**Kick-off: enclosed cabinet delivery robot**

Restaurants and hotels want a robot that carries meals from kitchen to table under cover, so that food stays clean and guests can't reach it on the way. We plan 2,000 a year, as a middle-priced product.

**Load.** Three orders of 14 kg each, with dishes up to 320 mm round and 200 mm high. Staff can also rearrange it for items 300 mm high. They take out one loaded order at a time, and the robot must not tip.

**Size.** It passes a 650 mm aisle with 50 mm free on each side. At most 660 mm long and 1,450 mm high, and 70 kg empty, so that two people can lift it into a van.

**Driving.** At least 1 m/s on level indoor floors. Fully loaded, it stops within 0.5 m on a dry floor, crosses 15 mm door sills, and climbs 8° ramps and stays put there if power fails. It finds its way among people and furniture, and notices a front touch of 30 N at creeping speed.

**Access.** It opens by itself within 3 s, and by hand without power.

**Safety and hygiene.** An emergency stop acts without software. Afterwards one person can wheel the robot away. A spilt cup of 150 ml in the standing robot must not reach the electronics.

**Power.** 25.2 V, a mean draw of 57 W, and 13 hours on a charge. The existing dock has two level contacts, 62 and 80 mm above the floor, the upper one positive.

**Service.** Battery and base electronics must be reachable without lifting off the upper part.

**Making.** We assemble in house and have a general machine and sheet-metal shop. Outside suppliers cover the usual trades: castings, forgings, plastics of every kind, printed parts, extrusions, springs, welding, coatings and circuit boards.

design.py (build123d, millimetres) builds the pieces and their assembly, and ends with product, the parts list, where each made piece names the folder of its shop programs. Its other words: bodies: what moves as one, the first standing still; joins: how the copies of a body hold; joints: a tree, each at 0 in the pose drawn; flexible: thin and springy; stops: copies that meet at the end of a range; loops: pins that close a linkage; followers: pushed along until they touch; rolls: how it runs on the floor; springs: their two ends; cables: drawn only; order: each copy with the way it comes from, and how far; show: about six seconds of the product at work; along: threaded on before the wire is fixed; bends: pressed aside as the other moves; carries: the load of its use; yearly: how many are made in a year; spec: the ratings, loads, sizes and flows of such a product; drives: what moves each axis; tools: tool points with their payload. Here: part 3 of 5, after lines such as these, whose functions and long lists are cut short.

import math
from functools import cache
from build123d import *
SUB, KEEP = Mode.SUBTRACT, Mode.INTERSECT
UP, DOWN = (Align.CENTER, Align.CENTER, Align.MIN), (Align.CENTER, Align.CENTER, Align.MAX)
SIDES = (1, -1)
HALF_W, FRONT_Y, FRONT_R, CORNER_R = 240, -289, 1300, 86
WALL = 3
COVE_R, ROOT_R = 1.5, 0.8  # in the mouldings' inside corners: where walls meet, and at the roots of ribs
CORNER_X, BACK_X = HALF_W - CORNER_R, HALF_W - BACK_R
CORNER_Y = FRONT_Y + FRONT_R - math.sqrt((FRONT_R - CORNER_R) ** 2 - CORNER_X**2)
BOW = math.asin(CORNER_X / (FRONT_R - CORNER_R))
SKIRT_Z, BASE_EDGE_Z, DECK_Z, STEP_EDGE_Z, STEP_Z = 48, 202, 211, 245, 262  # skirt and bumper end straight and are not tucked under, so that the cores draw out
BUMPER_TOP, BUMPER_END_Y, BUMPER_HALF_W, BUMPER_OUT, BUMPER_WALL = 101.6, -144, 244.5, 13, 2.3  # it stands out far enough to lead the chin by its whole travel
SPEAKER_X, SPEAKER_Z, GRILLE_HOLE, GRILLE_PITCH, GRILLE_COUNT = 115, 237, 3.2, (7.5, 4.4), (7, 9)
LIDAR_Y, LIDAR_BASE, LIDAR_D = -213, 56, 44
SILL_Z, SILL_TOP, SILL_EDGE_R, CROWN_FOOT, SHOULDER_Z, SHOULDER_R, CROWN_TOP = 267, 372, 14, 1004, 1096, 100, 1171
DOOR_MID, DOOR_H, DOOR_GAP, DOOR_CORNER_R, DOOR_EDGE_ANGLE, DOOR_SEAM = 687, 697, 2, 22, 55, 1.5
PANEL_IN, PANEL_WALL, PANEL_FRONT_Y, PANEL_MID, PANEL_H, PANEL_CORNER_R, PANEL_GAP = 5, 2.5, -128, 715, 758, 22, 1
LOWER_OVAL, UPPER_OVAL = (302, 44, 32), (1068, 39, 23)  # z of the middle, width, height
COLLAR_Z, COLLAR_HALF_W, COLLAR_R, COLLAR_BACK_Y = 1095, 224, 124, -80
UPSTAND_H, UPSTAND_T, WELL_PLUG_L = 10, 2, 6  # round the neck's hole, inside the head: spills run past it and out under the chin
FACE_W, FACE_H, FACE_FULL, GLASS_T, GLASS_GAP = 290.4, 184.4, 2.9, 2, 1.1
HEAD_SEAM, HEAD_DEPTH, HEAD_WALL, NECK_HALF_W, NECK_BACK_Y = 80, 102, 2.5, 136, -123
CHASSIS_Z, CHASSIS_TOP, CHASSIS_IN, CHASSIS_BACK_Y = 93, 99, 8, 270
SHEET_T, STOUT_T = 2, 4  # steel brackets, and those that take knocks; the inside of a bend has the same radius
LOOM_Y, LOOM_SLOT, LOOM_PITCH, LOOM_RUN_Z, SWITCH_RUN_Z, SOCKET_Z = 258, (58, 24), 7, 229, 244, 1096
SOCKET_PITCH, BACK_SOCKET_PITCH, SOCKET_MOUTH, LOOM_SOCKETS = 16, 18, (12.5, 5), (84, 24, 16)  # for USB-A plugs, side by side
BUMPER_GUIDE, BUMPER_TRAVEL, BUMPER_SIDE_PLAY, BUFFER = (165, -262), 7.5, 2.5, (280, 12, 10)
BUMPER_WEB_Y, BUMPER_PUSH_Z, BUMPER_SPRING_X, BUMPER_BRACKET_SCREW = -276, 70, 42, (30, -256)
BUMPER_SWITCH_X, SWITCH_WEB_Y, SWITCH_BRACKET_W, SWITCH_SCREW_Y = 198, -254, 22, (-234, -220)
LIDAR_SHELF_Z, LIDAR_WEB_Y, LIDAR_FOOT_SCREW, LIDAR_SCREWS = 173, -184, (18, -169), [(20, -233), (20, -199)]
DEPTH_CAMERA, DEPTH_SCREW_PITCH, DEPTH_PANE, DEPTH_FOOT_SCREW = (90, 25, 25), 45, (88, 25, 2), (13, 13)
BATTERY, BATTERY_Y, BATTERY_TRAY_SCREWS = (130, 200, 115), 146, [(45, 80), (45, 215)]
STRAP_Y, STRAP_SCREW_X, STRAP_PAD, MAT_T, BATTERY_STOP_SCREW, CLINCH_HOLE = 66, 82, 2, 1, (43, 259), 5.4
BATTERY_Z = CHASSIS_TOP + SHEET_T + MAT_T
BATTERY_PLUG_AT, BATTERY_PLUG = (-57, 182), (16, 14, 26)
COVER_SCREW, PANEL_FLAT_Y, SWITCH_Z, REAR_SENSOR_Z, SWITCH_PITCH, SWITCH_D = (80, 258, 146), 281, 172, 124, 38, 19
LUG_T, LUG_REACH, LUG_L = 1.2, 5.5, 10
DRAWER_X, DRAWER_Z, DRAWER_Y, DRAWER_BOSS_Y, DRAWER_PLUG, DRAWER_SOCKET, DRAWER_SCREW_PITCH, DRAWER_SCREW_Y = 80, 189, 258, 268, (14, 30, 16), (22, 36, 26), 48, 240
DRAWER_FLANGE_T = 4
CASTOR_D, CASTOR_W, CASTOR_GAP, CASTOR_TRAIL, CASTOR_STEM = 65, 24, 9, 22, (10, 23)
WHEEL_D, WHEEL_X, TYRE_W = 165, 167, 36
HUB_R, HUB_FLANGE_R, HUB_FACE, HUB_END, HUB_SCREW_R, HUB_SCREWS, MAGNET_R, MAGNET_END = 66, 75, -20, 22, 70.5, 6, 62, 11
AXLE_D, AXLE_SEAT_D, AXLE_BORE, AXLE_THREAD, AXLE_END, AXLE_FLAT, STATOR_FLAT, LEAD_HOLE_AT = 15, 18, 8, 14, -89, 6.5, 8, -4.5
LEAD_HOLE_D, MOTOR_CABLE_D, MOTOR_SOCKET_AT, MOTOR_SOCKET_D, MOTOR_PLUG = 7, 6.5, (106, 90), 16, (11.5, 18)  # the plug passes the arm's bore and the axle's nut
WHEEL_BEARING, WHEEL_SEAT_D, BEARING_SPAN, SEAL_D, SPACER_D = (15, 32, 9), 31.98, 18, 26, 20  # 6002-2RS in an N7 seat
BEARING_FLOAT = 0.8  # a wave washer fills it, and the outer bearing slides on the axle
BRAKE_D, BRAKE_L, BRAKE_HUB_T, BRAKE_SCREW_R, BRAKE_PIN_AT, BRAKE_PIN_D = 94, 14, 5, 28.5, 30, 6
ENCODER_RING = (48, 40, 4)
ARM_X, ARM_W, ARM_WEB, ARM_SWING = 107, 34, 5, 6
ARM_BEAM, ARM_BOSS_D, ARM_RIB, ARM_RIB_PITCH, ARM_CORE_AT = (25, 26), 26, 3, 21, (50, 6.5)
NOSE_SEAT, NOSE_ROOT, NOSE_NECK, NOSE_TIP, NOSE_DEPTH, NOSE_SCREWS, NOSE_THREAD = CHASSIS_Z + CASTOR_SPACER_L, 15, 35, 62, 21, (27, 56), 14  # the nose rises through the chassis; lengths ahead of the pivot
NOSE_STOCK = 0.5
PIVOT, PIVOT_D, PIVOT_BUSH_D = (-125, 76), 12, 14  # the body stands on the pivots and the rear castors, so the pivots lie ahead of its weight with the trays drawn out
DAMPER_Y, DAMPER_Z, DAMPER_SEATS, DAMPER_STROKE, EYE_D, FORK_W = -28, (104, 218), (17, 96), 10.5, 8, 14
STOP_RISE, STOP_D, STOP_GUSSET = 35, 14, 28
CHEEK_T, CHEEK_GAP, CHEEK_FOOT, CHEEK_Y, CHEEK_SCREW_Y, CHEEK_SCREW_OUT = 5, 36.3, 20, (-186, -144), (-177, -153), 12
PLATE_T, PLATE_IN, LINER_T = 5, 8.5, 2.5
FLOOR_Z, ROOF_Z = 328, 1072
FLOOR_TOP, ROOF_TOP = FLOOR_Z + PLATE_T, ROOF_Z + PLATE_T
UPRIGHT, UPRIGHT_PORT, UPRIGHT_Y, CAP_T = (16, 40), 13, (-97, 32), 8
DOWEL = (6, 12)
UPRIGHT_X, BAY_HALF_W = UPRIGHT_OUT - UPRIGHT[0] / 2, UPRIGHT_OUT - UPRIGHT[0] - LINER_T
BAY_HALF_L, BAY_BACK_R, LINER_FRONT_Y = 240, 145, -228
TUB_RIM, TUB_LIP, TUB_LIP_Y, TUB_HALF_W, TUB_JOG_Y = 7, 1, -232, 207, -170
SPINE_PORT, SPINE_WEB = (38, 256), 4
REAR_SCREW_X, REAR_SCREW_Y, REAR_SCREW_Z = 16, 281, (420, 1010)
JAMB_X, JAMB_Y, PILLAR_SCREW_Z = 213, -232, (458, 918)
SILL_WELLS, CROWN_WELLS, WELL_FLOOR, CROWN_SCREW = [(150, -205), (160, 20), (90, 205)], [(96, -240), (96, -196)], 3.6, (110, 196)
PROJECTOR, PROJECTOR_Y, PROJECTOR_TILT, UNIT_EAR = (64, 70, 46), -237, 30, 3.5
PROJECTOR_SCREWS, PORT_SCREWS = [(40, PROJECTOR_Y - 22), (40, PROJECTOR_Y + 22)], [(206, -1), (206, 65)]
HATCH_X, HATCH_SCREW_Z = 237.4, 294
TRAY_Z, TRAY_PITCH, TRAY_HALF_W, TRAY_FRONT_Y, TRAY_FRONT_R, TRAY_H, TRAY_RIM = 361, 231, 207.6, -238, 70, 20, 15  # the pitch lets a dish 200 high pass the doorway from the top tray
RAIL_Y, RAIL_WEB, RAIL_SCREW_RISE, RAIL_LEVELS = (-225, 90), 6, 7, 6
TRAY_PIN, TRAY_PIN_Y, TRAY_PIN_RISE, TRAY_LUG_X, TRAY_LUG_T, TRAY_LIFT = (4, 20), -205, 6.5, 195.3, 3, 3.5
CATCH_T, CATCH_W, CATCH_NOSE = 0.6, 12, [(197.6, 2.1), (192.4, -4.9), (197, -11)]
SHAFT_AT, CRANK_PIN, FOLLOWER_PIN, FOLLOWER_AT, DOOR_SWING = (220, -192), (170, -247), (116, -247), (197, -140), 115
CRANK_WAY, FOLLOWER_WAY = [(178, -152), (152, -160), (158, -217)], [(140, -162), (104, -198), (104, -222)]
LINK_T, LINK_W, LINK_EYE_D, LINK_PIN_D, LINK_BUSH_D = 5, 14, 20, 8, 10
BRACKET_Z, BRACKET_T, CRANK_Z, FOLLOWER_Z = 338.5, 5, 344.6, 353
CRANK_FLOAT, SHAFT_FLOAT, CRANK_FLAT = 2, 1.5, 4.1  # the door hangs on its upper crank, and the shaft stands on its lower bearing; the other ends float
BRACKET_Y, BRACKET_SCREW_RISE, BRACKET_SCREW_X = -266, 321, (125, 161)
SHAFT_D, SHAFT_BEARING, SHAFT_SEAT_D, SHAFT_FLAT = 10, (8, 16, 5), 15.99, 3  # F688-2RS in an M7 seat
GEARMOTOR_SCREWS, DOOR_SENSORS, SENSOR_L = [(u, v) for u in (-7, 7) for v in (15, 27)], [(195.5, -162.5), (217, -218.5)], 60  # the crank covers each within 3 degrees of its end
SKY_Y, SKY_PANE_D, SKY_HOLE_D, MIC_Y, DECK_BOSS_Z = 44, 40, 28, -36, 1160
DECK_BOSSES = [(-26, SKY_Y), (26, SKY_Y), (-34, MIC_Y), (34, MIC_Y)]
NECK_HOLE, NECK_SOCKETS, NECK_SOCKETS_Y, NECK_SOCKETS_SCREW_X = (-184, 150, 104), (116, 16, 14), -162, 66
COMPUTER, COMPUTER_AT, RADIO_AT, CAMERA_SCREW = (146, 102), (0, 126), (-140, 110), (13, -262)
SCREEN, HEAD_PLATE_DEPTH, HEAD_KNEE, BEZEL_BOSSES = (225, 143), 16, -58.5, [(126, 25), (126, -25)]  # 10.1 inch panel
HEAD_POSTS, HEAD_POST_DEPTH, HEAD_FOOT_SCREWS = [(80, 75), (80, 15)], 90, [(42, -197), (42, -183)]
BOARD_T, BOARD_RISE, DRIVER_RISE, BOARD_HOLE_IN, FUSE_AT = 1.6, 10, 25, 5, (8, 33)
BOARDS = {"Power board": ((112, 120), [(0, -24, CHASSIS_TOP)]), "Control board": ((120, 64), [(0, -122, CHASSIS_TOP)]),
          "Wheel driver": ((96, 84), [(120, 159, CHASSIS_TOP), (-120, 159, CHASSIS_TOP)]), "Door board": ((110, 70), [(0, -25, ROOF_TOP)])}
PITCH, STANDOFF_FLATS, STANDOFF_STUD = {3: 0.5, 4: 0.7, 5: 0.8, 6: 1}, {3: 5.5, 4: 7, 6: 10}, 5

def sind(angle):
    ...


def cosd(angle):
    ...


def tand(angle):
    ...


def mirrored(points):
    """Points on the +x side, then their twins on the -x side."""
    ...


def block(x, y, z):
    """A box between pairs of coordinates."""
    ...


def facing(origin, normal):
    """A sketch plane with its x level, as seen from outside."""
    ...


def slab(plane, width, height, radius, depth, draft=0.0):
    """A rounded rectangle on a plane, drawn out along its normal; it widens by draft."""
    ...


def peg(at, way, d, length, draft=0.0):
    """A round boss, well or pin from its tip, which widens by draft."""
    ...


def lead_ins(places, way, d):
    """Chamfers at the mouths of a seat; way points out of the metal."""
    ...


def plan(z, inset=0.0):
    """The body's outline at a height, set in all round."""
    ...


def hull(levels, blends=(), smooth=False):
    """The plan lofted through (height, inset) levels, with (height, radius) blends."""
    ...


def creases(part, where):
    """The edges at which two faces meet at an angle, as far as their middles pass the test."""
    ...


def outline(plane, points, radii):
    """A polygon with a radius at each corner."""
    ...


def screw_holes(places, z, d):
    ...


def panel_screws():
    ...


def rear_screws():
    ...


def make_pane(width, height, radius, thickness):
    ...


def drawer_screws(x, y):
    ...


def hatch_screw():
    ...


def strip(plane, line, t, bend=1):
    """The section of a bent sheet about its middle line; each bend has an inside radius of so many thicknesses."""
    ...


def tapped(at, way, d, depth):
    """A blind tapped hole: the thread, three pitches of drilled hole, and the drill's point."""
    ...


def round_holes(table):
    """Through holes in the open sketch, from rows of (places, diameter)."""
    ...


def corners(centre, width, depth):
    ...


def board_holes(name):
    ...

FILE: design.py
# ================================================================ Uprights, liner and rails
def rail_heights():
    """A hole at every half pitch, so that the bay takes two trays or three."""
    return [TRAY_Z + RAIL_SCREW_RISE + k * TRAY_PITCH / 2 for k in range(RAIL_LEVELS)]


def upright_section():
    """Two screw ports, and between them a keyhole that takes the dowels."""
    with BuildSketch() as s:
        RectangleRounded(*UPRIGHT, 2)
        SlotOverall(15, 3, rotation=90, mode=SUB)
        round_holes([([(0, -UPRIGHT_PORT), (0, UPRIGHT_PORT)], 5), ([(0, 0)], DOWEL[0] + 0.2)])
    return s.sketch


def end_threads(places):
    """M6 in both ends of a profile's screw ports."""
    return [peg((x, y, z), (0, 0, way), 6, 17) for x, y in places for z, way in ((FLOOR_TOP, 1), (ROOF_Z, -1))]


def make_upright():
    """Its outer face looks along +x."""
    half = UPRIGHT[0] / 2
    with BuildPart() as p:
        extrude(Plane.XY.offset(FLOOR_TOP) * upright_section(), ROOF_Z - FLOOR_TOP)
        add(end_threads([(0, -UPRIGHT_PORT), (0, UPRIGHT_PORT)]), mode=SUB)
        add([peg((half, 0, z), (-1, 0, 0), 3, half) for z in (*PILLAR_SCREW_Z, *(at[2] for at in panel_screws()[:2]))], mode=SUB)
        add([peg((-half, 0, z), (1, 0, 0), 4, half) for z in rail_heights()], mode=SUB)
    return p.part


def make_upright_cap():
    """It lies on the roof over a front upright, and takes the side panel's top screw."""
    with BuildPart() as p:
        with BuildSketch():
            RectangleRounded(*UPRIGHT, 2)
            round_holes([([(0, -UPRIGHT_PORT), (0, UPRIGHT_PORT)], 6.6)])
        extrude(amount=CAP_T)
        add(peg((-UPRIGHT[0] / 2, 0, CAP_T / 2), (1, 0, 0), 3, UPRIGHT[0]), mode=SUB)
    return p.part


def spine_section():
    """A channel for the loom, with a screw port at each lip."""
    (x, y), back = SPINE_PORT, REAR_SCREW_Y - PANEL_WALL
    half = [(x - 2, back), (x - 2, y + 6), (x + 6, y + 6), (x + 6, y - 6), (x - 6, y - 6), (x - 6, back - SPINE_WEB)]
    with BuildSketch() as s:
        add(outline(Plane.XY, [*half, *[(-u, v) for u, v in half[::-1]]], (5, 1, 4, 4, 4, 1, 1, 4, 4, 4, 1, 5)))
        round_holes([(mirrored([SPINE_PORT]), 5)])
    return s.sketch


def make_spine():
    with BuildPart() as p:
        extrude(Plane.XY.offset(FLOOR_TOP) * spine_section(), ROOF_Z - FLOOR_TOP, dir=(0, 0, 1))
        add(end_threads(mirrored([SPINE_PORT])), mode=SUB)
        add([peg(at, (0, -1, 0), 4, 10) for at in rear_screws()], mode=SUB)
    return p.part


def bay_plan(z, out, front):
    w, back = BAY_HALF_W + out, BAY_HALF_L + out
    return outline(Plane.XY.offset(z), [(w, front), (w, back), (-w, back), (-w, front)], (0, BAY_BACK_R + out, BAY_BACK_R + out, 0))


def make_liner():
    """Sides and back of the bay in one sheet, notched where the door links pass; it is bonded onto the floor liner's rim."""
    low, high = FLOOR_TOP + LINER_T + TUB_RIM, ROOF_Z - LINER_T
    with BuildPart() as p:
        extrude(bay_plan(low, LINER_T, LINER_FRONT_Y), high - low, dir=(0, 0, 1))
        extrude(bay_plan(low, 0, LINER_FRONT_Y - 10), high - low, dir=(0, 0, 1), mode=SUB)
        reach = DOOR_MID - FOLLOWER_Z - LINK_T - 4
        for end in SIDES:
            add(slab(facing((-250, LINER_FRONT_Y, DOOR_MID + end * (reach + 50)), (1, 0, 0)), 200, 100, 8, 500), mode=SUB)
        add([peg((-250, y, z), (1, 0, 0), 4.5, 500) for y in UPRIGHT_Y for z in rail_heights()], mode=SUB)
    return p.part


def tub_plan(z, out):
    """Inside the floor liner's rim, or so far out from there; ahead of the anchors it narrows, leaves the door bearings outside, and runs out past the front."""
    w, narrow, jog = BAY_HALF_W + out, TUB_HALF_W + out, TUB_JOG_Y - out / 4
    half = [(narrow, FRONT_Y - out), (narrow, jog - 8), (w, jog), (w, BAY_HALF_L + out)]
    radii = (0, 6 - out, 6 + out, BAY_BACK_R + out)
    with BuildSketch(Plane.XY.offset(z)) as s:
        add(outline(Plane.XY, [*half, *[(-x, y) for x, y in half[::-1]]], (*radii, *radii[::-1])))
    return s.sketch.face()


def make_floor_liner():
    """A shallow tub that holds a spilt cup: a rim under the liner, a low lip under the doors, and a collar round each anchor."""
    floor = FLOOR_TOP + LINER_T
    with BuildPart() as p:
        add(block((-300, 300), (-300, 300), (FLOOR_TOP, floor)))
        tub = extrude(tub_plan(FLOOR_TOP, LINER_T - 0.2), LINER_T + TUB_RIM, dir=(0, 0, 1), taper=1)
        extrude(tub_plan(floor + TUB_RIM, 0), TUB_RIM, dir=(0, 0, -1), taper=1, mode=SUB)
        add([peg((x, y, floor + TUB_RIM), (0, 0, -1), 17, TUB_RIM + 1, 1) for x, y in mirrored([FOLLOWER_AT])])
        fillet(creases(p.part, lambda at: abs(at.Z - floor) < 0.01 and max(abs(at.X), abs(at.Y)) < 299), COVE_R)
        add(block((-300, 300), (-300, TUB_LIP_Y), (floor + TUB_LIP, floor + 20)), mode=SUB)
        inside = hull([(floor - 1, PANEL_IN + LINER_T + 0.1), (floor + TUB_LIP + 1, PANEL_IN + LINER_T)])
        add(block((-TUB_HALF_W - 1, TUB_HALF_W + 1), (-300, FRONT_Y + 100), (floor, floor + TUB_LIP)) - inside)
        add(tub + block((-300, 300), (-300, UPRIGHT_Y[0] - 26), (FLOOR_TOP, floor + TUB_RIM)), mode=KEEP)
        extrude(plan(FLOOR_TOP, PANEL_IN), LINER_T + TUB_RIM, dir=(0, 0, 1), taper=1, mode=KEEP)
        add([peg((x, y, FLOOR_TOP - 1), (0, 0, 1), d, 12, 0.6) for at, d in ((SHAFT_AT, 20), (FOLLOWER_AT, 13)) for x, y in mirrored([at])], mode=SUB)
    return p.part


def make_ceiling():
    with BuildPart() as p:
        with BuildSketch(Plane.XY.offset(ROOF_Z - LINER_T)):
            add(bay_plan(0, LINER_T - 0.2, TRAY_FRONT_Y - 5))
            with Locations(*mirrored([(SHAFT_AT[0], TRAY_FRONT_Y)])):
                RectangleRounded(32, 156, 6, mode=SUB)
            round_holes([(mirrored([FOLLOWER_AT]), 13), (mirrored(DOOR_SENSORS[:1]), 17), (mirrored(HEAD_FOOT_SCREWS), 9)])
        extrude(amount=LINER_T)
    return p.part


def rail_section():
    """Across the rail, from the liner's face and the tray's underside: a web, the ledge that carries the rim, and a lip against tipping."""
    ledge, lip = TRAY_H - WALL, TRAY_H + TRAY_LIFT + 0.5
    points = [(0, 1), (0, lip + 2.5), (-11, lip + 2.5), (-11, lip), (-3, lip), (-3, ledge), (-15, ledge), (-15, ledge - 3), (-RAIL_WEB, ledge - 3), (-RAIL_WEB, 1)]
    return outline(Plane.XZ, points, (0.5, 1, 1, 1, 0.4, 0.4, 1, 1, 1, 1))


def make_rail():
    """It is drilled from both ends alike, and so serves both sides."""
    front, back = RAIL_Y
    holes = [*((y, RAIL_SCREW_RISE, 4.5) for y in UPRIGHT_Y), (TRAY_PIN_Y, TRAY_PIN_RISE, TRAY_PIN[0])]
    with BuildPart() as p:
        extrude(rail_section(), (back - front) / 2, both=True)
        add([peg((1, way * (y - (front + back) / 2), z), (-1, 0, 0), d, RAIL_WEB + 2) for y, z, d in holes for way in SIDES], mode=SUB)
    return p.part


def make_tray_catch():
    """A leaf under the rail's rear screw; its nose stands ahead of the tray's lug and holds the tray home."""
    x, y = BAY_HALF_W - RAIL_WEB - CATCH_T / 2, UPRIGHT_Y[1]
    with BuildPart() as p:
        extrude(strip(Plane.XY, [(x, y + 6), (x, y - 7), *CATCH_NOSE], CATCH_T, 4), CATCH_W / 2, both=True)
        add(peg((x - 1, y, 0), (1, 0, 0), 4.5, 2), mode=SUB)
    return p.part


# ================================================================ Door linkage
def make_link(start, way, end, bushes):
    """A gooseneck, so that it reaches round the pillar when the door is open."""
    with BuildPart() as p:
        with BuildSketch():
            with BuildLine():
                FilletPolyline(start, *way, end, radius=14)
                offset(amount=LINK_W / 2)
            make_face()
            with Locations(start, end):
                Circle(LINK_EYE_D / 2)
            round_holes([(bushes, LINK_BUSH_D)])
        extrude(amount=LINK_T)
        for z, out in ((0, -1), (LINK_T, 1)):
            add(lead_ins([(x, y, z) for x, y in bushes], (0, 0, out), LINK_BUSH_D), mode=SUB)
    return p.part


def make_crank():
    """Its D hole slides over a flat of the shaft and stops at the flat's end, where it is welded."""
    with BuildPart() as p:
        add(make_link(SHAFT_AT, CRANK_WAY, CRANK_PIN, [CRANK_PIN]))
        with BuildSketch(mode=Mode.PRIVATE) as hole:
            Circle(SHAFT_D / 2 + 0.05)
            with Locations((CRANK_FLAT + 0.05, 0)):
                Rectangle(SHAFT_D, SHAFT_D, align=(Align.MIN, Align.CENTER), mode=SUB)
        extrude(Pos(SHAFT_AT) * hole.sketch, LINK_T, dir=(0, 0, 1), mode=SUB)
    return p.part


def make_follower():
    return make_link(FOLLOWER_AT, FOLLOWER_WAY, FOLLOWER_PIN, [FOLLOWER_AT, FOLLOWER_PIN])


def make_door_bracket():
    """Its middle is at x = 0, and its leaf lies on z = 0."""
    half, span, y = BRACKET_T / 2, CRANK_PIN[0] - FOLLOWER_PIN[0], CRANK_PIN[1]
    rise = DOOR_MID - BRACKET_SCREW_RISE - BRACKET_Z
    with BuildPart() as p:
        extrude(strip(Plane.YZ, [(y + 10, half), (BRACKET_Y + half, half), (BRACKET_Y + half, rise + 8)], BRACKET_T), span / 2 + 10, both=True)
        fillet(p.edges().filter_by(Axis.Z).group_by(Axis.Y)[-1], 6)
        add(screw_holes(mirrored([(span / 2, y)]), half, 5), mode=SUB)
        add([peg((side * (BRACKET_SCREW_X[1] - BRACKET_SCREW_X[0]) / 2, BRACKET_Y - 1, rise), (0, 1, 0), 4.2, 8) for side in SIDES], mode=SUB)
    return p.part


def turned(profile):
    """A body of revolution about z from (radius, z) points; a third number rounds the corner."""
    with BuildPart() as p:
        revolve(outline(Plane.XZ, [point[:2] for point in profile], [sum(point[2:]) for point in profile]), Axis.Z)
    return p.part


SHAFT_LOW, SHAFT_HIGH, SHAFT_TOP = FLOOR_TOP + 1.1, ROOF_Z - 1.1 - SHAFT_FLOAT, ROOF_TOP + 16
LOWER_CRANK_Z, UPPER_CRANK_Z = CRANK_Z + CRANK_FLOAT, 2 * DOOR_MID - CRANK_Z - LINK_T


def door_shaft_profile():
    r, end, foot = SHAFT_D / 2, SHAFT_BEARING[0] / 2, SHAFT_LOW - 6
    return [(0, foot), (end - 0.5, foot), (end, foot + 0.5), (end, SHAFT_LOW), (r, SHAFT_LOW), (r, SHAFT_HIGH), (end, SHAFT_HIGH), (end, SHAFT_TOP - 0.5), (end - 0.5, SHAFT_TOP), (0, SHAFT_TOP)]


def make_door_shaft():
    """Three flats in line: one for each crank, and one for the gearmotor's D bore."""
    with BuildPart() as p:
        add(turned(door_shaft_profile()))
        add([block((CRANK_FLAT, 10), (-10, 10), span) for span in ((SHAFT_LOW, LOWER_CRANK_Z + LINK_T), (UPPER_CRANK_Z, SHAFT_HIGH))], mode=SUB)
        add(block((SHAFT_FLAT, 10), (-10, 10), (ROOF_TOP, SHAFT_TOP + 1)), mode=SUB)
    return p.part


# ================================================================ Hub motor and suspension; z runs outward along the axle
STATOR_FIT, AXLE_TIP = 0.03, BEARING_SPAN / 2 + WHEEL_BEARING[2]
ARM_AT = ARM_X - WHEEL_X
THREAD_END, BRAKE_AT, HUB_BACK = ARM_AT - ARM_W / 2 + 2, ARM_AT + ARM_W / 2, HUB_FACE - 3
ENCODER_AT, ENCODER_SEAT_R, ENCODER_BOSS_R = -BEARING_SPAN / 2 - ENCODER_RING[2], ENCODER_RING[1] / 2 - 0.03, 21.5  # the ring stops on a turned shoulder, which sets its gap of 1 to the head


def axle_profile():
    r, seat, half, thread = AXLE_D / 2, (AXLE_SEAT_D + STATOR_FIT) / 2, BEARING_SPAN / 2, AXLE_THREAD / 2
    inboard = [(thread - 1, AXLE_END), (thread, AXLE_END + 1), (thread, THREAD_END), (r - 0.015, THREAD_END + 1), (r - 0.015, -half - WHEEL_BEARING[2] - 2), (r, -half - WHEEL_BEARING[2] - 1), (r, -half), (seat - 0.4, -half), (seat, -half + 1), (seat, half - 2)]
    collar, slide = half - BEARING_FLOAT, r - 0.01
    outboard = [(seat + 1, half - 2), (seat + 1, collar), (slide, collar), (slide, AXLE_TIP - 0.6), (slide - 0.6, AXLE_TIP)]
    return inboard, outboard


def make_axle():
    """Hollow for the motor's leads; the torque comes in at the stator's flat and leaves at the set screw's."""
    inboard, outboard = axle_profile()
    with BuildPart() as p:
        add(turned([(AXLE_BORE / 2, AXLE_END + 0.7), (AXLE_BORE / 2 + 0.7 * tand(30), AXLE_END), *inboard, *outboard, (0, AXLE_TIP), (0, -1 + AXLE_BORE / 2 * tand(20)), (AXLE_BORE / 2, -1)]))
        add(block((AXLE_FLAT, 10), (-10, 10), (ARM_AT - 6, ARM_AT + 6)), mode=SUB)
        add(block((STATOR_FLAT, 12), (-10, 10), (-BEARING_SPAN / 2, BEARING_SPAN / 2 - 2)), mode=SUB)
        add(peg((0, 0, LEAD_HOLE_AT), (1, 0, 0), LEAD_HOLE_D, 12), mode=SUB)
        add(lead_ins([(STATOR_FLAT, 0, LEAD_HOLE_AT)], (1, 0, 0), LEAD_HOLE_D), mode=SUB)
    return p.part


def hub_screws():
    return [(HUB_SCREW_R * cosd(360 * k / HUB_SCREWS), HUB_SCREW_R * sind(360 * k / HUB_SCREWS)) for k in range(HUB_SCREWS)]


def brake_screws():
    return [(BRAKE_SCREW_R * cosd(120 * k), BRAKE_SCREW_R * sind(120 * k)) for k in range(3)]


def hub_profile(stock=0.0):
    """With stock: as cast, before the face and both seats are turned."""
    seat, half = WHEEL_SEAT_D / 2, BEARING_SPAN / 2
    face, rim, ledge, floor = HUB_FACE - stock, HUB_END - TYRE_W, MAGNET_END - stock, HUB_END - 3.5
    if stock:
        bore, pocket = [(HUB_FLANGE_R, face), (MAGNET_R - stock, face), (MAGNET_R - stock - 0.55, ledge, 0.6)], [(seat - stock, half), (seat - stock - 0.3, AXLE_TIP - stock, 0.8)]
    else:
        bore, pocket = [(MAGNET_R + 0.5, face), (MAGNET_R, face + 0.5), (MAGNET_R, ledge)], [(seat + 0.5, half), (seat, half + 0.5), (seat, AXLE_TIP)]
    return [(0, HUB_END), (HUB_R - 2.5, HUB_END), (HUB_R - 0.5, HUB_END - 2), (HUB_R, rim, 0.8), (HUB_FLANGE_R - 0.15, rim), (HUB_FLANGE_R, HUB_FACE), *bore,
            (MAGNET_R - 2, ledge), (MAGNET_R - 2.3, floor, 1.5), (20.5, floor, 1.5), (20, half), *pocket, (13, AXLE_TIP - stock), (12.8, AXLE_TIP + 1.2, 0.6), (0, AXLE_TIP + 1.2)]


def make_hub():
    with BuildPart() as p:
        add(turned(hub_profile()))
        add([peg((x, y, HUB_FACE - 1), (0, 0, 1), 4, 7) for x, y in hub_screws()], mode=SUB)
    return p.part


def hub_cover_profile(stock=0.0):
    """With stock: as cast, before the flange, the spigot, both seats and the encoder ring's step are turned."""
    seat, half, spigot, back = WHEEL_SEAT_D / 2, BEARING_SPAN / 2, MAGNET_R - 0.03, HUB_BACK
    if stock:
        step = [(ENCODER_BOSS_R - 0.2, -half)]
        rim = [(spigot + stock + 0.2, HUB_FACE + stock, 0.8), (spigot + stock, HUB_FACE + 3)]
        bore = [(seat - stock, -half), (seat - stock - 0.3, stock - AXLE_TIP, 0.8), (SEAL_D / 2 - stock, stock - AXLE_TIP), (SEAL_D / 2 - stock - 0.25, back - 1)]
    else:
        step = [(ENCODER_BOSS_R - 0.2 + 0.5 * ENCODER_RING[2] / (-half - HUB_FACE), ENCODER_AT), (ENCODER_SEAT_R, ENCODER_AT), (ENCODER_SEAT_R, -half - 0.4), (ENCODER_SEAT_R - 0.4, -half)]
        rim = [(spigot, HUB_FACE), (spigot, HUB_FACE + 2.5), (spigot - 0.5, HUB_FACE + 3)]
        bore = [(seat + 0.5, -half), (seat, -half - 0.5), (seat, -AXLE_TIP), (SEAL_D / 2, -AXLE_TIP), (SEAL_D / 2, back - 1)]
    return [(17, back - 1), (18, back), (HUB_FLANGE_R - 0.1, back), (HUB_FLANGE_R, HUB_FACE + stock), *rim, (spigot - 2.5, HUB_FACE + 3), (spigot - 3, HUB_FACE, 1), (ENCODER_BOSS_R + 0.3, HUB_FACE, 1.5), *step, *bore]


def make_hub_cover():
    with BuildPart() as p:
        add(turned(hub_cover_profile()))
        add(screw_holes(hub_screws() + brake_screws(), HUB_FACE - 2, 4.5), mode=SUB)
    return p.part


SPACER_L = -AXLE_TIP - BRAKE_AT - BRAKE_L


def make_axle_spacer():
    """The shaft seal runs on it."""
    with BuildPart() as p:
        add(make_tube(SPACER_D, AXLE_D + 0.1, SPACER_L))
        chamfer(p.edges().filter_by(GeomType.CIRCLE).group_by(Edge.radius)[-1], 0.5)
    return p.part


def arm_points():
    """The axle, the damper's eye and the brake's pin, from the pivot; x runs forward."""
    axle = Vector(PIVOT[0], WHEEL_D / 2 - PIVOT[1])
    return tuple(axle)[:2], (PIVOT[0] - DAMPER_Y, DAMPER_Z[0] - PIVOT[1]), tuple(axle - axle.normalized() * BRAKE_PIN_AT)[:2]


def arm_pockets(beam):
    """Triangles between diagonal ribs, which take the twist from the overhung wheel."""
    half, floor = ARM_BEAM[0] / 2 - ARM_RIB / 2, 1.8
    with BuildPart() as p:
        for k in range(5):
            u, v = (k - 2) * ARM_RIB_PITCH, half * (-1) ** k
            with BuildSketch(Plane(beam).offset(floor)) as s:
                Polygon((u, v), *[(u + way * ARM_RIB_PITCH, -v) for way in SIDES][:: -((-1) ** k)], align=None)
                offset(amount=-ARM_RIB / 2 - 0.4, kind=Kind.INTERSECTION)
                fillet(s.vertices(), 2)
            extrude(amount=ARM_BEAM[1] / 2, taper=-2)
        fillet(p.edges().group_by(Axis.Z)[0], 1)
    return p.part


def arm_nose():
    """One half of the gooseneck that carries the castor's plate, with stock on its seat: a rim on a web, and a round boss for each screw."""
    top, half, floor, wall = NOSE_SEAT - PIVOT[1] + NOSE_STOCK, ARM_BEAM[1] / 2, 2, 4
    throat, left, right = top - NOSE_DEPTH, NOSE_ROOT + wall - 0.5, NOSE_NECK - wall
    rim = [(0, -11), (20, -6), (NOSE_NECK, 18), (NOSE_NECK, throat), (NOSE_TIP, throat), (NOSE_TIP, top), (NOSE_ROOT, top), (NOSE_ROOT, 16), (0, 9)]
    pockets = [[(13.5, -3.5), (17.5, -2.5), (right, 19), (right, throat), (left, throat), (left, 13), (11, 9.5)],
               [(left, throat + wall), (NOSE_TIP - wall, throat + wall), (NOSE_TIP - wall, top - wall - NOSE_STOCK), (left, top - wall - NOSE_STOCK)]]
    with BuildPart() as p:
        extrude(outline(Plane.XY.offset(half), rim, (0, 10, 10, 5, 3, 1.5, 2, 3, 0)), half, dir=(0, 0, -1), taper=-1.5)
        for points in pockets:
            extrude(outline(Plane.XY.offset(floor), points, [0.8] * len(points)), half, dir=(0, 0, 1), taper=-1.5, mode=SUB)
        add([peg((x, throat + 3, 0), (0, 1, 0), 12, NOSE_DEPTH - 6) for x in NOSE_SCREWS])
        split(bisect_by=Plane.XY)
    return p.part


def arm_blank(cored=True):
    """As cast: two bosses, a cross-ribbed beam between them, a boss for the brake's pin, a lug for the damper, a fork round the stop with a gusset behind it, and the nose."""
    axle, eye, pin = arm_points()
    beam = Pos(axle[0] / 2, axle[1] / 2) * Rot(0, 0, math.degrees(math.atan2(-axle[1], -axle[0])))
    length, gap, (depth, width) = math.hypot(*axle), STOP_RISE * sind(ARM_SWING) + STOP_D / 2, ARM_BEAM
    with BuildPart() as p:
        with BuildSketch():
            with Locations(eye):
                Circle(9)
            Polygon((eye[0] - 8.8, eye[1] + 1), (eye[0] - 12, eye[1] - 16), (eye[0] + 26, eye[1] - 24), (eye[0] + 7, eye[1] + 5), align=None)
            Polygon((10, 0), (NOSE_ROOT + 1, 14), (NOSE_ROOT + 1, STOP_RISE - 11), (-gap - 4, STOP_RISE - 11), (-gap - 4, STOP_RISE + 6),
                    (-gap - 4 - STOP_GUSSET, ARM_BEAM[0] / 2), (-10, 0), align=None)
        extrude(amount=ARM_WEB / 2)
        add(slab(Plane(beam * Pos(0, 0, width / 2) * Rot(180, 0, 0)), length, depth - 0.6, 1, width / 2, 2))
        add(arm_pockets(beam), mode=SUB)
        add(arm_nose())
        for side in SIDES:
            add(slab(Plane((side * (gap + 3), STOP_RISE - 3, 8), z_dir=(0, 0, -1)), 5.6, 22, 1.5, 8, 1.5))
        add(slab(Plane((0, STOP_RISE - 12, 7.5), z_dir=(0, 0, -1)), 2 * gap + 6, 4.4, 1.5, 7.5, 1.5))
        add([peg((*at, ARM_W / 2), (0, 0, -1), ARM_BOSS_D, ARM_W / 2, 1.5) for at in (axle, (0, 0))])
        add(peg((*pin, width / 2), (0, 0, -1), 12, width / 2, 1.5))
        add([beam * peg((way * ARM_CORE_AT[0], ARM_CORE_AT[1], 1.8), (0, 0, 1), 4.4, ARM_W / 2, 2) for way in SIDES], mode=SUB)
        if cored:
            add([peg((*at, 0), (0, 0, 1), d - 1.4, ARM_W / 2, 1.5) for at, d in ((axle, AXLE_D), ((0, 0), PIVOT_BUSH_D), (pin, BRAKE_PIN_D))], mode=SUB)
        mirror(about=Plane.XY)
    return p.part


def make_swing_arm():
    axle, eye, pin = arm_points()
    with BuildPart() as p:
        add(arm_blank(False))
        add([peg((*at, -20), (0, 0, 1), d, 40) for at, d in ((axle, AXLE_D), ((0, 0), PIVOT_BUSH_D), (eye, EYE_D), (pin, BRAKE_PIN_D + 0.2))], mode=SUB)
        for side in SIDES:
            add(lead_ins([(*axle, side * ARM_W / 2)], (0, 0, side), AXLE_D) + lead_ins([(0, 0, side * ARM_W / 2)], (0, 0, side), PIVOT_BUSH_D), mode=SUB)
        add(peg((*axle, 0), (0, 1, 0), 6, ARM_BOSS_D / 2 + 2), mode=SUB)
        seat = NOSE_SEAT - PIVOT[1]
        add([block((0, 2 * NOSE_TIP), (seat, seat + 5), (-ARM_W, ARM_W)), *(tapped((x, seat, 0), (0, -1, 0), 6, NOSE_THREAD) for x in NOSE_SCREWS)], mode=SUB)
    return p.part


PIN_GRIP = CHEEK_GAP + 2 * CHEEK_T + 0.2


def pin_profile(d, grip, groove, clip):
    """A headed pin along +z from under its head, with a groove for an E-clip."""
    r, end = d / 2 - 0.02, grip + clip + 3
    return [(0, -2), (r + 1.6, -2), (r + 2, -1.6), (r + 2, 0), (r, 0), (r, grip), (groove / 2, grip), (groove / 2, grip + clip + 0.05), (r, grip + clip + 0.05), (r, end - 1), (r - 0.6, end), (0, end)]


def make_pivot_pin():
    return turned(pin_profile(PIVOT_D, PIN_GRIP, 9, 1.1))


def make_clevis_pin(grip):
    return turned(pin_profile(EYE_D, grip, 6, 0.7))


def make_tube(outer, inner, length):
    with BuildPart() as p:
        with BuildSketch():
            Circle(outer / 2)
            Circle(inner / 2, mode=SUB)
        extrude(amount=length)
    return p.part


def bumper_wall_y(x):
    """The inside of the bumper, at the height of its springs and switches."""
    inset, shift = BUMPER_WALL - (BUMPER_HALF_W - HALF_W) + 0.2, BUMPER_HALF_W - HALF_W - BUMPER_OUT
    if x > (FRONT_R - inset) * math.sin(BOW):
        return CORNER_Y - math.sqrt((CORNER_R - inset) ** 2 - (x - CORNER_X) ** 2) + shift
    return FRONT_Y + FRONT_R - math.sqrt((FRONT_R - inset) ** 2 - x * x) + shift


WHEEL_SPRING = dict(wire=2.5, outer=28, fitted_length=DAMPER_SEATS[1] - DAMPER_SEATS[0])  # 66 N, which shifts about 40 N more onto each tyre
BUMPER_SPRING = dict(wire=0.7, outer=6.4, active_coils=12, free_length=29, fitted_length=round(BUMPER_WEB_Y - bumper_wall_y(BUMPER_SPRING_X + 3), 1))


def make_spring(wire, outer, fitted_length, **_):
    return make_tube(outer, outer - 2 * wire, fitted_length)


def make_board(name):
    with BuildPart() as p:
        with BuildSketch():
            RectangleRounded(*BOARDS[name][0], 3)
            round_holes([(board_holes(name), 3.2), *([([FUSE_AT], 2.4)] if name == "Power board" else [])])
        extrude(amount=BOARD_T)
    return p.part


# ================================================================ Bought parts
def hexagon(z, across, height):
    with BuildPart() as p:
        with BuildSketch(Plane.XY.offset(z)):
            RegularPolygon(across / 2, 6, major_radius=False)
        extrude(amount=height)
    return p.part


def make_screw(name):
    """A screw by its standard and size; the shank points to -z."""
    kind, size = name.split()
    d, length = (float(v) for v in size.lstrip("M").split("x"))
    shank = [(0, -length), (d / 2 - 0.12 * d, -length), (d / 2, -length + 0.12 * d)]
    rim = {"ISO4762": {3: 5.5, 4: 7, 5: 8.5, 6: 10, 10: 16}.get(d, 0), "ISO7380": 1.9 * d, "ISO10642": 2.24 * d, "TAPPING": 1.89 * d, "ISO4026": d}[kind] / 2
    head = {"ISO4762": [(d / 2, 0), (rim, 0), (rim, 0.9 * d), (0.9 * rim, d), (0, d)],
            "ISO7380": [(d / 2, 0), (rim, 0), (rim, 0.08 * d), (0.8 * rim, 0.33 * d), (0.42 * rim, 0.55 * d), (0, 0.55 * d)],
            "ISO10642": [(d / 2, d / 2 - rim), (rim, 0), (0, 0)],
            "TAPPING": [(d / 2, 0), (rim, 0), (rim, 0.48 * d), (0.65 * rim, 0.83 * d), (0, 0.83 * d)],
            "ISO4026": [(rim, 0), (0, 0)]}[kind]
    with BuildPart() as p:
        add(turned(shank + head))
        add(hexagon(head[-1][1] - 0.4 * d, (0.5 if kind == "ISO4026" else 0.62) * d, d), mode=SUB)
    return p.part


def make_nut(d, across, height, collar=0):
    with BuildPart() as p:
        add(hexagon(0, across, height))
        Cylinder(across / 2 - 0.5, height + collar, align=UP)
        Cylinder(d / 2, 3 * height, mode=SUB)
    return p.part


def make_standoff(d, length):
    """Male below, female above."""
    with BuildPart() as p:
        add(hexagon(0, STANDOFF_FLATS[d], length))
        Cylinder(d / 2, STANDOFF_STUD, align=DOWN)
        add(peg((0, 0, length), (0, 0, -1), d, min(2.5 * d, length - 2)), mode=SUB)
    return p.part

def make_shoulder_screw(shoulder, thread, length):
    r = LINK_PIN_D / 2 - 0.03
    with BuildPart() as p:
        add(turned([(0, -length), (thread / 2, -length), (thread / 2, 0), (r, 0), (r, shoulder), (6.5, shoulder), (6.5, shoulder + 2.5), (0, shoulder + 2.5)]))
        add(hexagon(shoulder, 4, 3), mode=SUB)
    return p.part


def make_clip(groove, outer, thickness):
    with BuildPart() as p:
        add(make_tube(outer, groove, thickness))
        add(block((0, outer), (-0.42 * groove, 0.42 * groove), (-1, 3)), mode=SUB)
    return p.part


def make_bush(bore, outer, flange, length, flange_t):
    """Its flange lies under z = 0."""
    return turned([(bore / 2 + 0.02, -flange_t), (flange / 2, -flange_t), (flange / 2, 0), (outer / 2 + 0.04, 0), (outer / 2 + 0.04, length), (bore / 2 + 0.02, length)])


def make_ring(size, outer, flange=0):
    """One ring of a ball bearing; the outer one takes in seals and balls, which run in the inner one's groove."""
    bore, outside, width = size
    land = bore + 0.32 * (outside - bore)
    race = lambda r: [(r, 0.3 * width), (r - 0.1 * (outside - bore) / 2, width / 2), (r, 0.7 * width)]
    if not outer:
        return turned([(bore / 2, 0), (land / 2, 0), *race(land / 2), (land / 2, width), (bore / 2, width)])
    rim = [(outside / 2, width - 1.1), (flange / 2, width - 1.1), (flange / 2, width)] if flange else [(outside / 2, width)]
    return turned([(land / 2 + 0.05, 0.3), (outside / 2 - (outside - bore) * 0.16, 0.3), (outside / 2 - (outside - bore) * 0.16, 0), (outside / 2, 0), *rim,
                   (outside / 2 - (outside - bore) * 0.16, width), (outside / 2 - (outside - bore) * 0.16, width - 0.3), (land / 2 + 0.05, width - 0.3), *race(land / 2 + 0.05)[::-1]])


def make_stator():
    """27 wound teeth on a pressed spider, whose bore has a flat."""
    with BuildPart() as p:
        add(turned([(AXLE_SEAT_D / 2, -1), (13, -1), (13, 3), (31, 3), (31, -10), (37, -10), (37, 10), (31, 10), (31, 6), (13, 6), (13, 7), (AXLE_SEAT_D / 2, 7)]))
        add(block((STATOR_FLAT + 0.02, 10), (-6, 6), (-1, 7)))
        with PolarLocations(45, 27):
            Box(18, 7, 27)
        with PolarLocations(54.8, 27):
            Box(2.2, 10.4, 20)
    return p.part


def make_magnet_ring():
    """30 magnets in a steel ring."""
    with BuildPart() as p:
        add(make_tube(2 * MAGNET_R - 0.06, 2 * MAGNET_R - 6, 2 * MAGNET_END))
        with Locations((0, 0, MAGNET_END)), PolarLocations(MAGNET_R - 4, 30):
            Box(2.6, 10.6, 20)
    return p.part


def make_tyre():
    r, rim = WHEEL_D / 2, HUB_END - TYRE_W
    with BuildPart() as p:
        revolve(outline(Plane.XZ, [(HUB_R + 0.02, rim), (r, rim), (r, HUB_END), (HUB_R - 0.48, HUB_END), (HUB_R - 0.48, HUB_END - 2)], (1, 6, 6, 0, 0)), Axis.Z)
    return p.part


def make_wave_washer():
    r, t, top = AXLE_SEAT_D / 2 + 0.8, 0.3, BEARING_FLOAT + 0.1
    with BuildPart() as p:
        with BuildSketch(Plane.XZ):
            with BuildLine():
                ThreePointArc((-r, -0.1), (0, top - t), (r, -0.1))
                ThreePointArc((-r, t - 0.1), (0, top), (r, t - 0.1))
                for side in SIDES:
                    Line((side * r, -0.1), (side * r, t - 0.1))
            make_face()
        extrude(amount=r, both=True)
        add(make_tube(2 * r - 0.2, AXLE_D + 0.4, 3).moved(Pos(0, 0, -1)), mode=KEEP)
    return p.part


BRAKE_SPLINE = (18.1, 23, 7)  # inner and outer radius, and how far it reaches from the flange


def make_brake():
    """Magnet, springs and friction disc in one body, which the axle's nut clamps; its pin, toward +x, takes the torque into the arm."""
    inner, outer, reach = BRAKE_SPLINE
    with BuildPart() as p:
        add(make_tube(BRAKE_D, AXLE_D + 0.1, BRAKE_L))
        add(make_tube(2 * outer + 0.4, 2 * inner - 0.4, reach).moved(Pos(0, 0, BRAKE_L - reach + 0.5)), mode=SUB)
        add(peg((BRAKE_PIN_AT, 0, 0), (0, 0, -1), BRAKE_PIN_D, 14))
    return p.part


def make_brake_hub():
    """A flange on the hub's cover, and the spline that turns the brake's disc."""
    inner, outer, reach = BRAKE_SPLINE
    with BuildPart() as p:
        add(turned([(inner, 0), (BRAKE_SCREW_R + 5.5, 0), (BRAKE_SCREW_R + 5.5, -BRAKE_HUB_T), (outer, -BRAKE_HUB_T), (outer, -BRAKE_HUB_T - reach), (inner, -BRAKE_HUB_T - reach)]))
        add(screw_holes(brake_screws(), 0, 4), mode=SUB)
    return p.part


def make_damper_body():
    """From its upper eye, whose pin lies along z, down along -y."""
    with BuildPart() as p:
        Cylinder(7.5, CHEEK_GAP - 0.4)
        add([peg((0, -5, 0), (0, -1, 0), 12, 10), peg((0, 3 - DAMPER_SEATS[0], 0), (0, -1, 0), 31, 3), peg((0, -DAMPER_SEATS[0], 0), (0, -1, 0), 19, 52)])
        Cylinder(EYE_D / 2, 40, mode=SUB)
        add(peg((0, -22, 0), (0, -1, 0), 6.1, 60), mode=SUB)
    return p.part


def make_damper_rod():
    length, seat = DAMPER_Z[1] - DAMPER_Z[0], DAMPER_SEATS[1]
    with BuildPart() as p:
        add([peg((0, -36, 0), (0, -1, 0), 6, seat - 36), peg((0, 4 - seat, 0), (0, -1, 0), 19, 4), peg((0, -seat, 0), (0, -1, 0), 31, 3)])
        add([block((-7, 7), (-length, -seat - 2), (-FORK_W / 2, FORK_W / 2)), peg((0, -length, -FORK_W / 2), (0, 0, 1), 14, FORK_W)])
        add([block((-10, 10), (-length - 10, -length + 11), (-ARM_WEB / 2 - 0.2, ARM_WEB / 2 + 0.2)), peg((0, -length, -10), (0, 0, 1), EYE_D, 20)], mode=SUB)
    return p.part


def make_castor_stem():
    with BuildPart() as p:
        add([peg((0, 0, CHASSIS_Z), (0, 0, 1), *CASTOR_STEM), hexagon(CHASSIS_Z - 4, 22, 4)])
        add([peg((0, 0, CHASSIS_Z - 4), (0, 0, -1), 36, 4), peg((0, 0, CHASSIS_Z - 8), (0, 0, -1), 12, 10)])
    return p.part


def make_castor_fork():
    """A ball swivel, and the blade between the two wheels."""
    r, top = CASTOR_D / 2, CHASSIS_Z - 8.05
    with BuildPart() as p:
        add(peg((0, 0, top), (0, 0, -1), 36, 13))
        extrude(outline(Plane.YZ, [(16, top - 6), (-CASTOR_TRAIL - 24, top - 12), (-CASTOR_TRAIL - 24, r - 16), (-CASTOR_TRAIL + 16, r - 16)], (0, 6, 14, 14)), CASTOR_GAP / 2 - 0.5, both=True)
        add([peg((0, 0, top), (0, 0, -1), 12.1, 10), peg((-10, -CASTOR_TRAIL, r), (1, 0, 0), 8.1, 20)], mode=SUB)
    return p.part


def make_castor_hubs():
    half = [(4, CASTOR_GAP / 2), (22, CASTOR_GAP / 2), (22, CASTOR_GAP / 2 + CASTOR_W - 1), (8, CASTOR_GAP / 2 + CASTOR_W), (0, CASTOR_GAP / 2 + CASTOR_W)]
    return turned([*[(r, -z) for r, z in half[::-1]], *half])


def make_castor_tyre():
    with BuildPart() as p:
        revolve(outline(Plane.XZ, [(22, -CASTOR_W / 2), (CASTOR_D / 2, -CASTOR_W / 2), (CASTOR_D / 2, CASTOR_W / 2), (22, CASTOR_W / 2)], (0, 5, 5, 0)), Axis.Z)
    return p.part


def make_case(width, depth, height, holes=(), d=3, ears=0):
    """A unit in a rounded case that stands on z = 0: with tapped holes in its underside, or with ears that have plain ones."""
    with BuildPart() as p:
        add(make_pane(width, depth, 4, height))
        for x, y in holes:
            if ears:
                add(slab(Plane((x * 0.85, y * 0.85, 0)), abs(x) * 0.3 + 10, abs(y) * 0.3 + 10, 3, ears))
            add(peg((x, y, 0), (0, 0, 1), d, ears or 7), mode=SUB)
    return p.part


def make_battery():
    """With a handle at the back, to draw it out by, and a right-angle plug whose lead leaves upward."""
    (x, z), (w, d, h) = BATTERY_PLUG_AT, BATTERY_PLUG
    with BuildPart() as p:
        add(make_case(*BATTERY))
        add(slab(Plane((x, BATTERY[1] / 2 + d / 2 - 1, z - BATTERY_Z - h / 2)), w, d + 2, 2, h))
        add(block((-36, 36), (0, BATTERY[1] / 2 + 14), (38, 46)))
        add(block((-31, 31), (BATTERY[1] / 2, BATTERY[1] / 2 + 11), (30, 50)), mode=SUB)
    return p.part


def make_clinch_nut():
    return turned([(2, -0.9), (CLINCH_HOLE / 2, -0.9), (CLINCH_HOLE / 2, 0), (3.95, 0), (3.95, 2), (2, 2)])


def make_grommet(hole, bore, plate):
    """The plate lies on z = 0."""
    r = hole / 2
    return turned([(bore / 2, -1.2), (r + 1, -1.2), (r + 1, 0), (r, 0), (r, plate), (r + 2, plate), (r + 2, plate + 1.5), (bore / 2, plate + 1.5)])


def make_loom_grommet():
    """It lines the loom's slot, and grips the row of cables."""
    with BuildPart() as p:
        for z, height, lip in ((-1.2, 1.2, 1), (0, PLATE_T, 0), (PLATE_T, 1.5, 1)):
            add(slab(Plane.XY.offset(z), LOOM_SLOT[0] + 2 * lip, LOOM_SLOT[1] + 2 * lip, 8 + lip, height))
        add(slab(Plane.XY.offset(-2), LOOM_SLOT[0] - 7, 7, 3, 10), mode=SUB)
    return p.part


def socket_row(count, pitch=SOCKET_PITCH):
    return [(k - (count - 1) / 2) * pitch for k in range(count)]


def sockets(face, count, pitch=SOCKET_PITCH):
    """The mouths of a row of keyed sockets in a face."""
    return [slab(Plane(face.location * Pos(u, 0, -8)), *SOCKET_MOUTH, 0.6, 9) for u in socket_row(count, pitch)]


def make_loom_sockets():
    """Here the five cables between base and cabinet are parted."""
    _, depth, height = LOOM_SOCKETS
    with BuildPart() as p:
        add(make_case(*LOOM_SOCKETS))
        for side in SIDES:
            add(sockets(facing((0, side * depth / 2, height / 2), (0, side, 0)), 5), mode=SUB)
    return p.part


def make_neck_sockets():
    """The five leads of the crown and the two of the head plug in from above."""
    with BuildPart() as p:
        add(make_case(*NECK_SOCKETS, mirrored([(NECK_SOCKETS_SCREW_X, 0)]), 3.4, 2))
        add(sockets(Plane.XY.offset(NECK_SOCKETS[2]), 7), mode=SUB)
    return p.part


def make_drawer_plug():
    """Its flange lies on z = 0, and its nose points along +z."""
    width, length, reach = DRAWER_PLUG
    with BuildPart() as p:
        add(make_pane(width, length, 2, reach))
        chamfer(p.edges().group_by(Axis.Z)[-1], 1.5)
        add(make_pane(width - 4, DRAWER_SCREW_PITCH + 8, 3, 2))
        add(screw_holes([(0, way * DRAWER_SCREW_PITCH / 2) for way in SIDES], 0, 3.4), mode=SUB)
    return p.part


def make_drawer_socket():
    """On the +x side, in the robot's frame: the mouth looks back, and the flange lies on the battery tray's wall."""
    (width, height, length), wall = DRAWER_SOCKET, DRAWER_X - DRAWER_SOCKET[0] / 2
    with BuildPart() as p:
        add(slab(facing((DRAWER_X, DRAWER_Y, DRAWER_Z), (0, -1, 0)), width, height, 2, length))
        add(slab(facing((wall, DRAWER_SCREW_Y, DRAWER_Z), (1, 0, 0)), 12, DRAWER_SCREW_PITCH + 10, 3, DRAWER_FLANGE_T))
        add(slab(facing((DRAWER_X, DRAWER_BOSS_Y - DRAWER_PLUG[2] - 1, DRAWER_Z), (0, 1, 0)), DRAWER_PLUG[0] + 0.6, DRAWER_PLUG[1] + 0.6, 2, length), mode=SUB)
        add([peg(at, (1, 0, 0), 3.4, DRAWER_FLANGE_T) for at in drawer_screws(wall, DRAWER_SCREW_Y)[:2]], mode=SUB)
    return p.part


def make_well_plug():
    """It fills the top of a screw well; its face is z = 0."""
    d = 9.5 + 2 * (COLLAR_Z - WELL_PLUG_L - ROOF_TOP - WELL_FLOOR) * tand(1.5) + 0.3
    with BuildPart() as p:
        add(peg((0, 0, -WELL_PLUG_L), (0, 0, 1), d, WELL_PLUG_L, 1.5))
        chamfer(p.edges().sort_by(Axis.Z)[0], 0.6)
    return p.part


def make_push_switch():
    """With a bar to turn it by."""
    with BuildPart() as p:
        add(make_panel_part(SWITCH_D, 22, 22, 2))
        add(slab(Plane.XY.offset(2), 5, 18, 2, 7))
    return p.part


def make_motor_socket():
    """With the motor's plug in it."""
    with BuildPart() as p:
        add(make_panel_part(MOTOR_SOCKET_D, 20, 20, 3))
        add(peg((0, 0, 0), (0, 0, 1), *MOTOR_PLUG))
    return p.part


def make_dock_lug():
    """A toothed ring on z = 0, and its crimp barrel bent up at +x."""
    with BuildPart() as p:
        with BuildSketch():
            with Locations((LUG_REACH / 2 - 0.4, 0)):
                SlotOverall(LUG_REACH + 5.2, 6)
            Circle(1.6, mode=SUB)
        extrude(amount=LUG_T)
        add(peg((LUG_REACH, 0, 0), (0, 0, 1), 4, LUG_L))
    return p.part


def make_dowel(d, length):
    with BuildPart() as p:
        Cylinder(d / 2, length, align=UP)
        chamfer(p.edges().filter_by(GeomType.CIRCLE), d / 10)
    return p.part


def make_bumper_buffer():
    """A strip along the chassis' front edge."""
    length, depth, height = BUFFER
    with BuildPart() as p:
        extrude(plan(CHASSIS_TOP - height, CHASSIS_IN - depth), height, dir=(0, 0, 1))
        extrude(plan(CHASSIS_TOP - height, CHASSIS_IN), height, dir=(0, 0, 1), mode=SUB)
        add(block((-length / 2, length / 2), (-400, 0), (0, 200)), mode=KEEP)
    return p.part


def make_spacer(d, length):
    """Tapped at both ends."""
    with BuildPart() as p:
        add(hexagon(0, STANDOFF_FLATS[d], length))
        add([peg((0, 0, z), (0, 0, way), d, 2.5 * d) for z, way in ((0, 1), (length, -1))], mode=SUB)
    return p.part


def lidar_holes():
    return [(x, y - LIDAR_Y) for x, y in mirrored(LIDAR_SCREWS)]


def make_projector():
    """It hangs under the floor by its z = 0 face, and its lens looks down through the lower oval."""
    depth = PROJECTOR[1]
    ears = [(x, y - PROJECTOR_Y) for x, y in mirrored(PROJECTOR_SCREWS)]
    lens, way = Vector(0, -depth / 2 - 7, FLOOR_Z - LOWER_OVAL[0] - 3), Vector(0, cosd(PROJECTOR_TILT), -sind(PROJECTOR_TILT))
    with BuildPart() as p:
        add(make_case(*PROJECTOR, ears, 4.5, UNIT_EAR))
        add(peg(lens, way, 20, 16))
    return p.part


def make_door_sensor():
    return turned([(0, 0), (3.6, 0), (4, 0.4), (4, SENSOR_L), (0, SENSOR_L)])


def make_lidar():
    low = DECK_Z + 1 - LIDAR_SHELF_Z
    with BuildPart() as p:
        add(make_case(LIDAR_BASE, LIDAR_BASE, low, lidar_holes()))
        add(peg((0, 0, low), (0, 0, 1), LIDAR_D, SILL_Z - DECK_Z - 5))
        fillet(p.edges().sort_by(Axis.Z)[-1], 3)
    return p.part


def make_depth_camera():
    with BuildPart() as p:
        add(make_case(*DEPTH_CAMERA, mirrored([(DEPTH_SCREW_PITCH / 2, 0)])))
        add([peg((x, 0, DEPTH_CAMERA[2] - 1.5), (0, 0, 1), d, 2) for x, d in ((-28, 9), (-8, 7), (12, 9), (28, 7))], mode=SUB)
    return p.part


def make_lens_unit(size, holes, d, lens):
    """A case that hangs under a plate by its z = 0 face, with a lens barrel (z, diameter, length) to the front."""
    z, barrel, length = lens
    with BuildPart() as p:
        add(make_case(*size, holes, d))
        add(peg((0, -size[1] / 2 + 1, z), (0, -1, 0), barrel, length + 1))
    return p.part


def make_sky_camera():
    with BuildPart() as p:
        add(make_case(34, 34, 16, [(x, 0) for x, _ in DECK_BOSSES[:2]], 3.4, 2))
        add(peg((0, 0, 0), (0, 0, -1), 18, 8))
    return p.part


def make_microphones():
    with BuildPart() as p:
        add(make_case(56, 56, 6, [(x, 0) for x, _ in DECK_BOSSES[2:]], 3.4, 2))
        add([peg((u, v, 0), (0, 0, -1), 7, CROWN_TOP - WALL - DECK_BOSS_Z) for u, v in corners((0, 0), 32, 32)])
    return p.part


def make_speaker():
    """In the frame of the wall that it plays through."""
    low = DECK_Z + HEAD_WALL - SPEAKER_Z
    with BuildPart() as p:
        add([block((-30, 30), (low, 24), (-26, -4)), block((-44, 44), (low, low + 3), (-24, -10))])
        add([peg((u, low - 1, -17), (0, 1, 0), 4, 5) for u in (-38, 38)], mode=SUB)
        add(Solid.make_cone(21, 8, 7, Plane((0, 0, -4), z_dir=(0, 0, -1))), mode=SUB)
    return p.part


def make_port_unit():
    """USB and network sockets behind the service hatch, in the robot's frame."""
    x, y, z = hatch_screw()
    face = HATCH_X - 3
    with BuildPart() as p:
        add([block((196, 215), (y - 39, y + 39), (FLOOR_Z - UNIT_EAR, FLOOR_Z)), block((196, 215), (y - 26, y + 26), (FLOOR_Z - 10, FLOOR_Z)), block((196, face), (y - 26, y + 26), (z - 6, FLOOR_Z - 8))])
        add(screw_holes(PORT_SCREWS, FLOOR_Z, 4.5) + [peg((face, y, z), (-1, 0, 0), 3, 8)], mode=SUB)
        add([block((face - 12, face), (y + u - w / 2, y + u + w / 2), (z + 8, z + 8 + h)) for u, w, h in ((-13, 13, 6), (12, 15, 13))], mode=SUB)
    return p.part


def make_computer():
    """Carrier board, sockets, finned heat sink and fan."""
    with BuildPart() as p:
        with BuildSketch():
            RectangleRounded(*COMPUTER, 3)
            round_holes([(corners((0, 0), COMPUTER[0] - 10, COMPUTER[1] - 10), 3.2)])
        extrude(amount=BOARD_T)
        add([block((-40, 40), (-28, 28), (BOARD_T, 10)), *(block((-56, 56), sorted((way * 36, way * COMPUTER[1] / 2)), (BOARD_T, 16)) for way in SIDES)])
        for way, count, pitch in ((1, 6, BACK_SOCKET_PITCH), (-1, 7, SOCKET_PITCH)):
            add(sockets(facing((0, way * COMPUTER[1] / 2, SOCKET_Z - ROOF_TOP - BOARD_RISE), (0, way, 0)), count, pitch), mode=SUB)
        with Locations((0, 0, 10)), GridLocations(7.8, 1, 11, 1):
            Box(2, 56, 14, align=UP)
        add(slab(Plane.XY.offset(24), 50, 50, 4, 10))
        add(make_tube(46, 20, 10).moved(Pos(0, 0, 24)), mode=SUB)
    return p.part


def make_screen():
    with BuildPart() as p:
        add(slab(Plane.XY.offset(-GLASS_T - 5), *SCREEN, 3, 5))
        add(slab(Plane((0, 16, -GLASS_T - 11)), 96, 64, 3, 6))
    return p.part


def make_gearmotor_case():
    """A worm box, its motor and the encoder behind it; the output is at the origin."""
    with BuildPart() as p:
        add(slab(Plane((0, 10, 0)), 27, 48, 4, 25))
        add([peg((0, 33, 13), (0, 1, 0), 25, 34), peg((0, 67, 13), (0, 1, 0), 23, 7)])
        add([peg((0, 0, 0), (0, 0, 1), 15.1, 21), *(peg((u, v, 0), (0, 0, 1), 3.4, 25) for u, v in GEARMOTOR_SCREWS)], mode=SUB)
    return p.part


def make_gearmotor_output():
    """The hollow output with its slip clutch."""
    with BuildPart() as p:
        add(peg((0, 0, 0.5), (0, 0, 1), 15, 20))
        add(peg((0, 0, 0), (0, 0, 1), SHAFT_BEARING[0] + 0.04, 18) - block((SHAFT_FLAT + 0.02, 10), (-10, 10), (-1, 30)), mode=SUB)
    return p.part


def make_panel_part(d, length, head, height, slot=None):
    """A button, switch or socket on a threaded barrel; the panel's face is z = 0."""
    with BuildPart() as p:
        add(turned([(0, -length), (d / 2 - 1.5, -length), (d / 2 - 1.5, -12), (d / 2, -12), (d / 2, 0), (head / 2, 0), (head / 2, height - 1), (head / 2 - 1, height), (0, height)]))
        if slot:
            add(slab(Plane.XY.offset(height - slot[2]), *slot[:2], min(slot[:2]) / 2 - 0.1, 10), mode=SUB)
    return p.part


def make_stop_button():
    with BuildPart() as p:
        add(turned([(0, -44), (10, -44), (10, -12), (11, -12), (11, 0), (14, 0), (14, 2), (9, 2), (9, 4), (16, 4), (16, 9), (13, 11), (0, 12)]))
    return p.part


SWITCH_NOSE, SWITCH_STROKE = 15, 9


def make_bumper_switch():
    """The bracket's back is z = 0, and the plunger points along +z."""
    return turned([(0, -22), (6.5, -22), (6.5, 0), (4, 0), (4, SWITCH_NOSE), (2.05, SWITCH_NOSE), (2.05, -SWITCH_STROKE), (0, -SWITCH_STROKE)])


def make_plunger():
    tip = SWITCH_WEB_Y + STOUT_T - bumper_wall_y(BUMPER_SWITCH_X + 1)
    return turned([(0, 0), (2, 0), (2, tip - 1), (1, tip), (0, tip)])
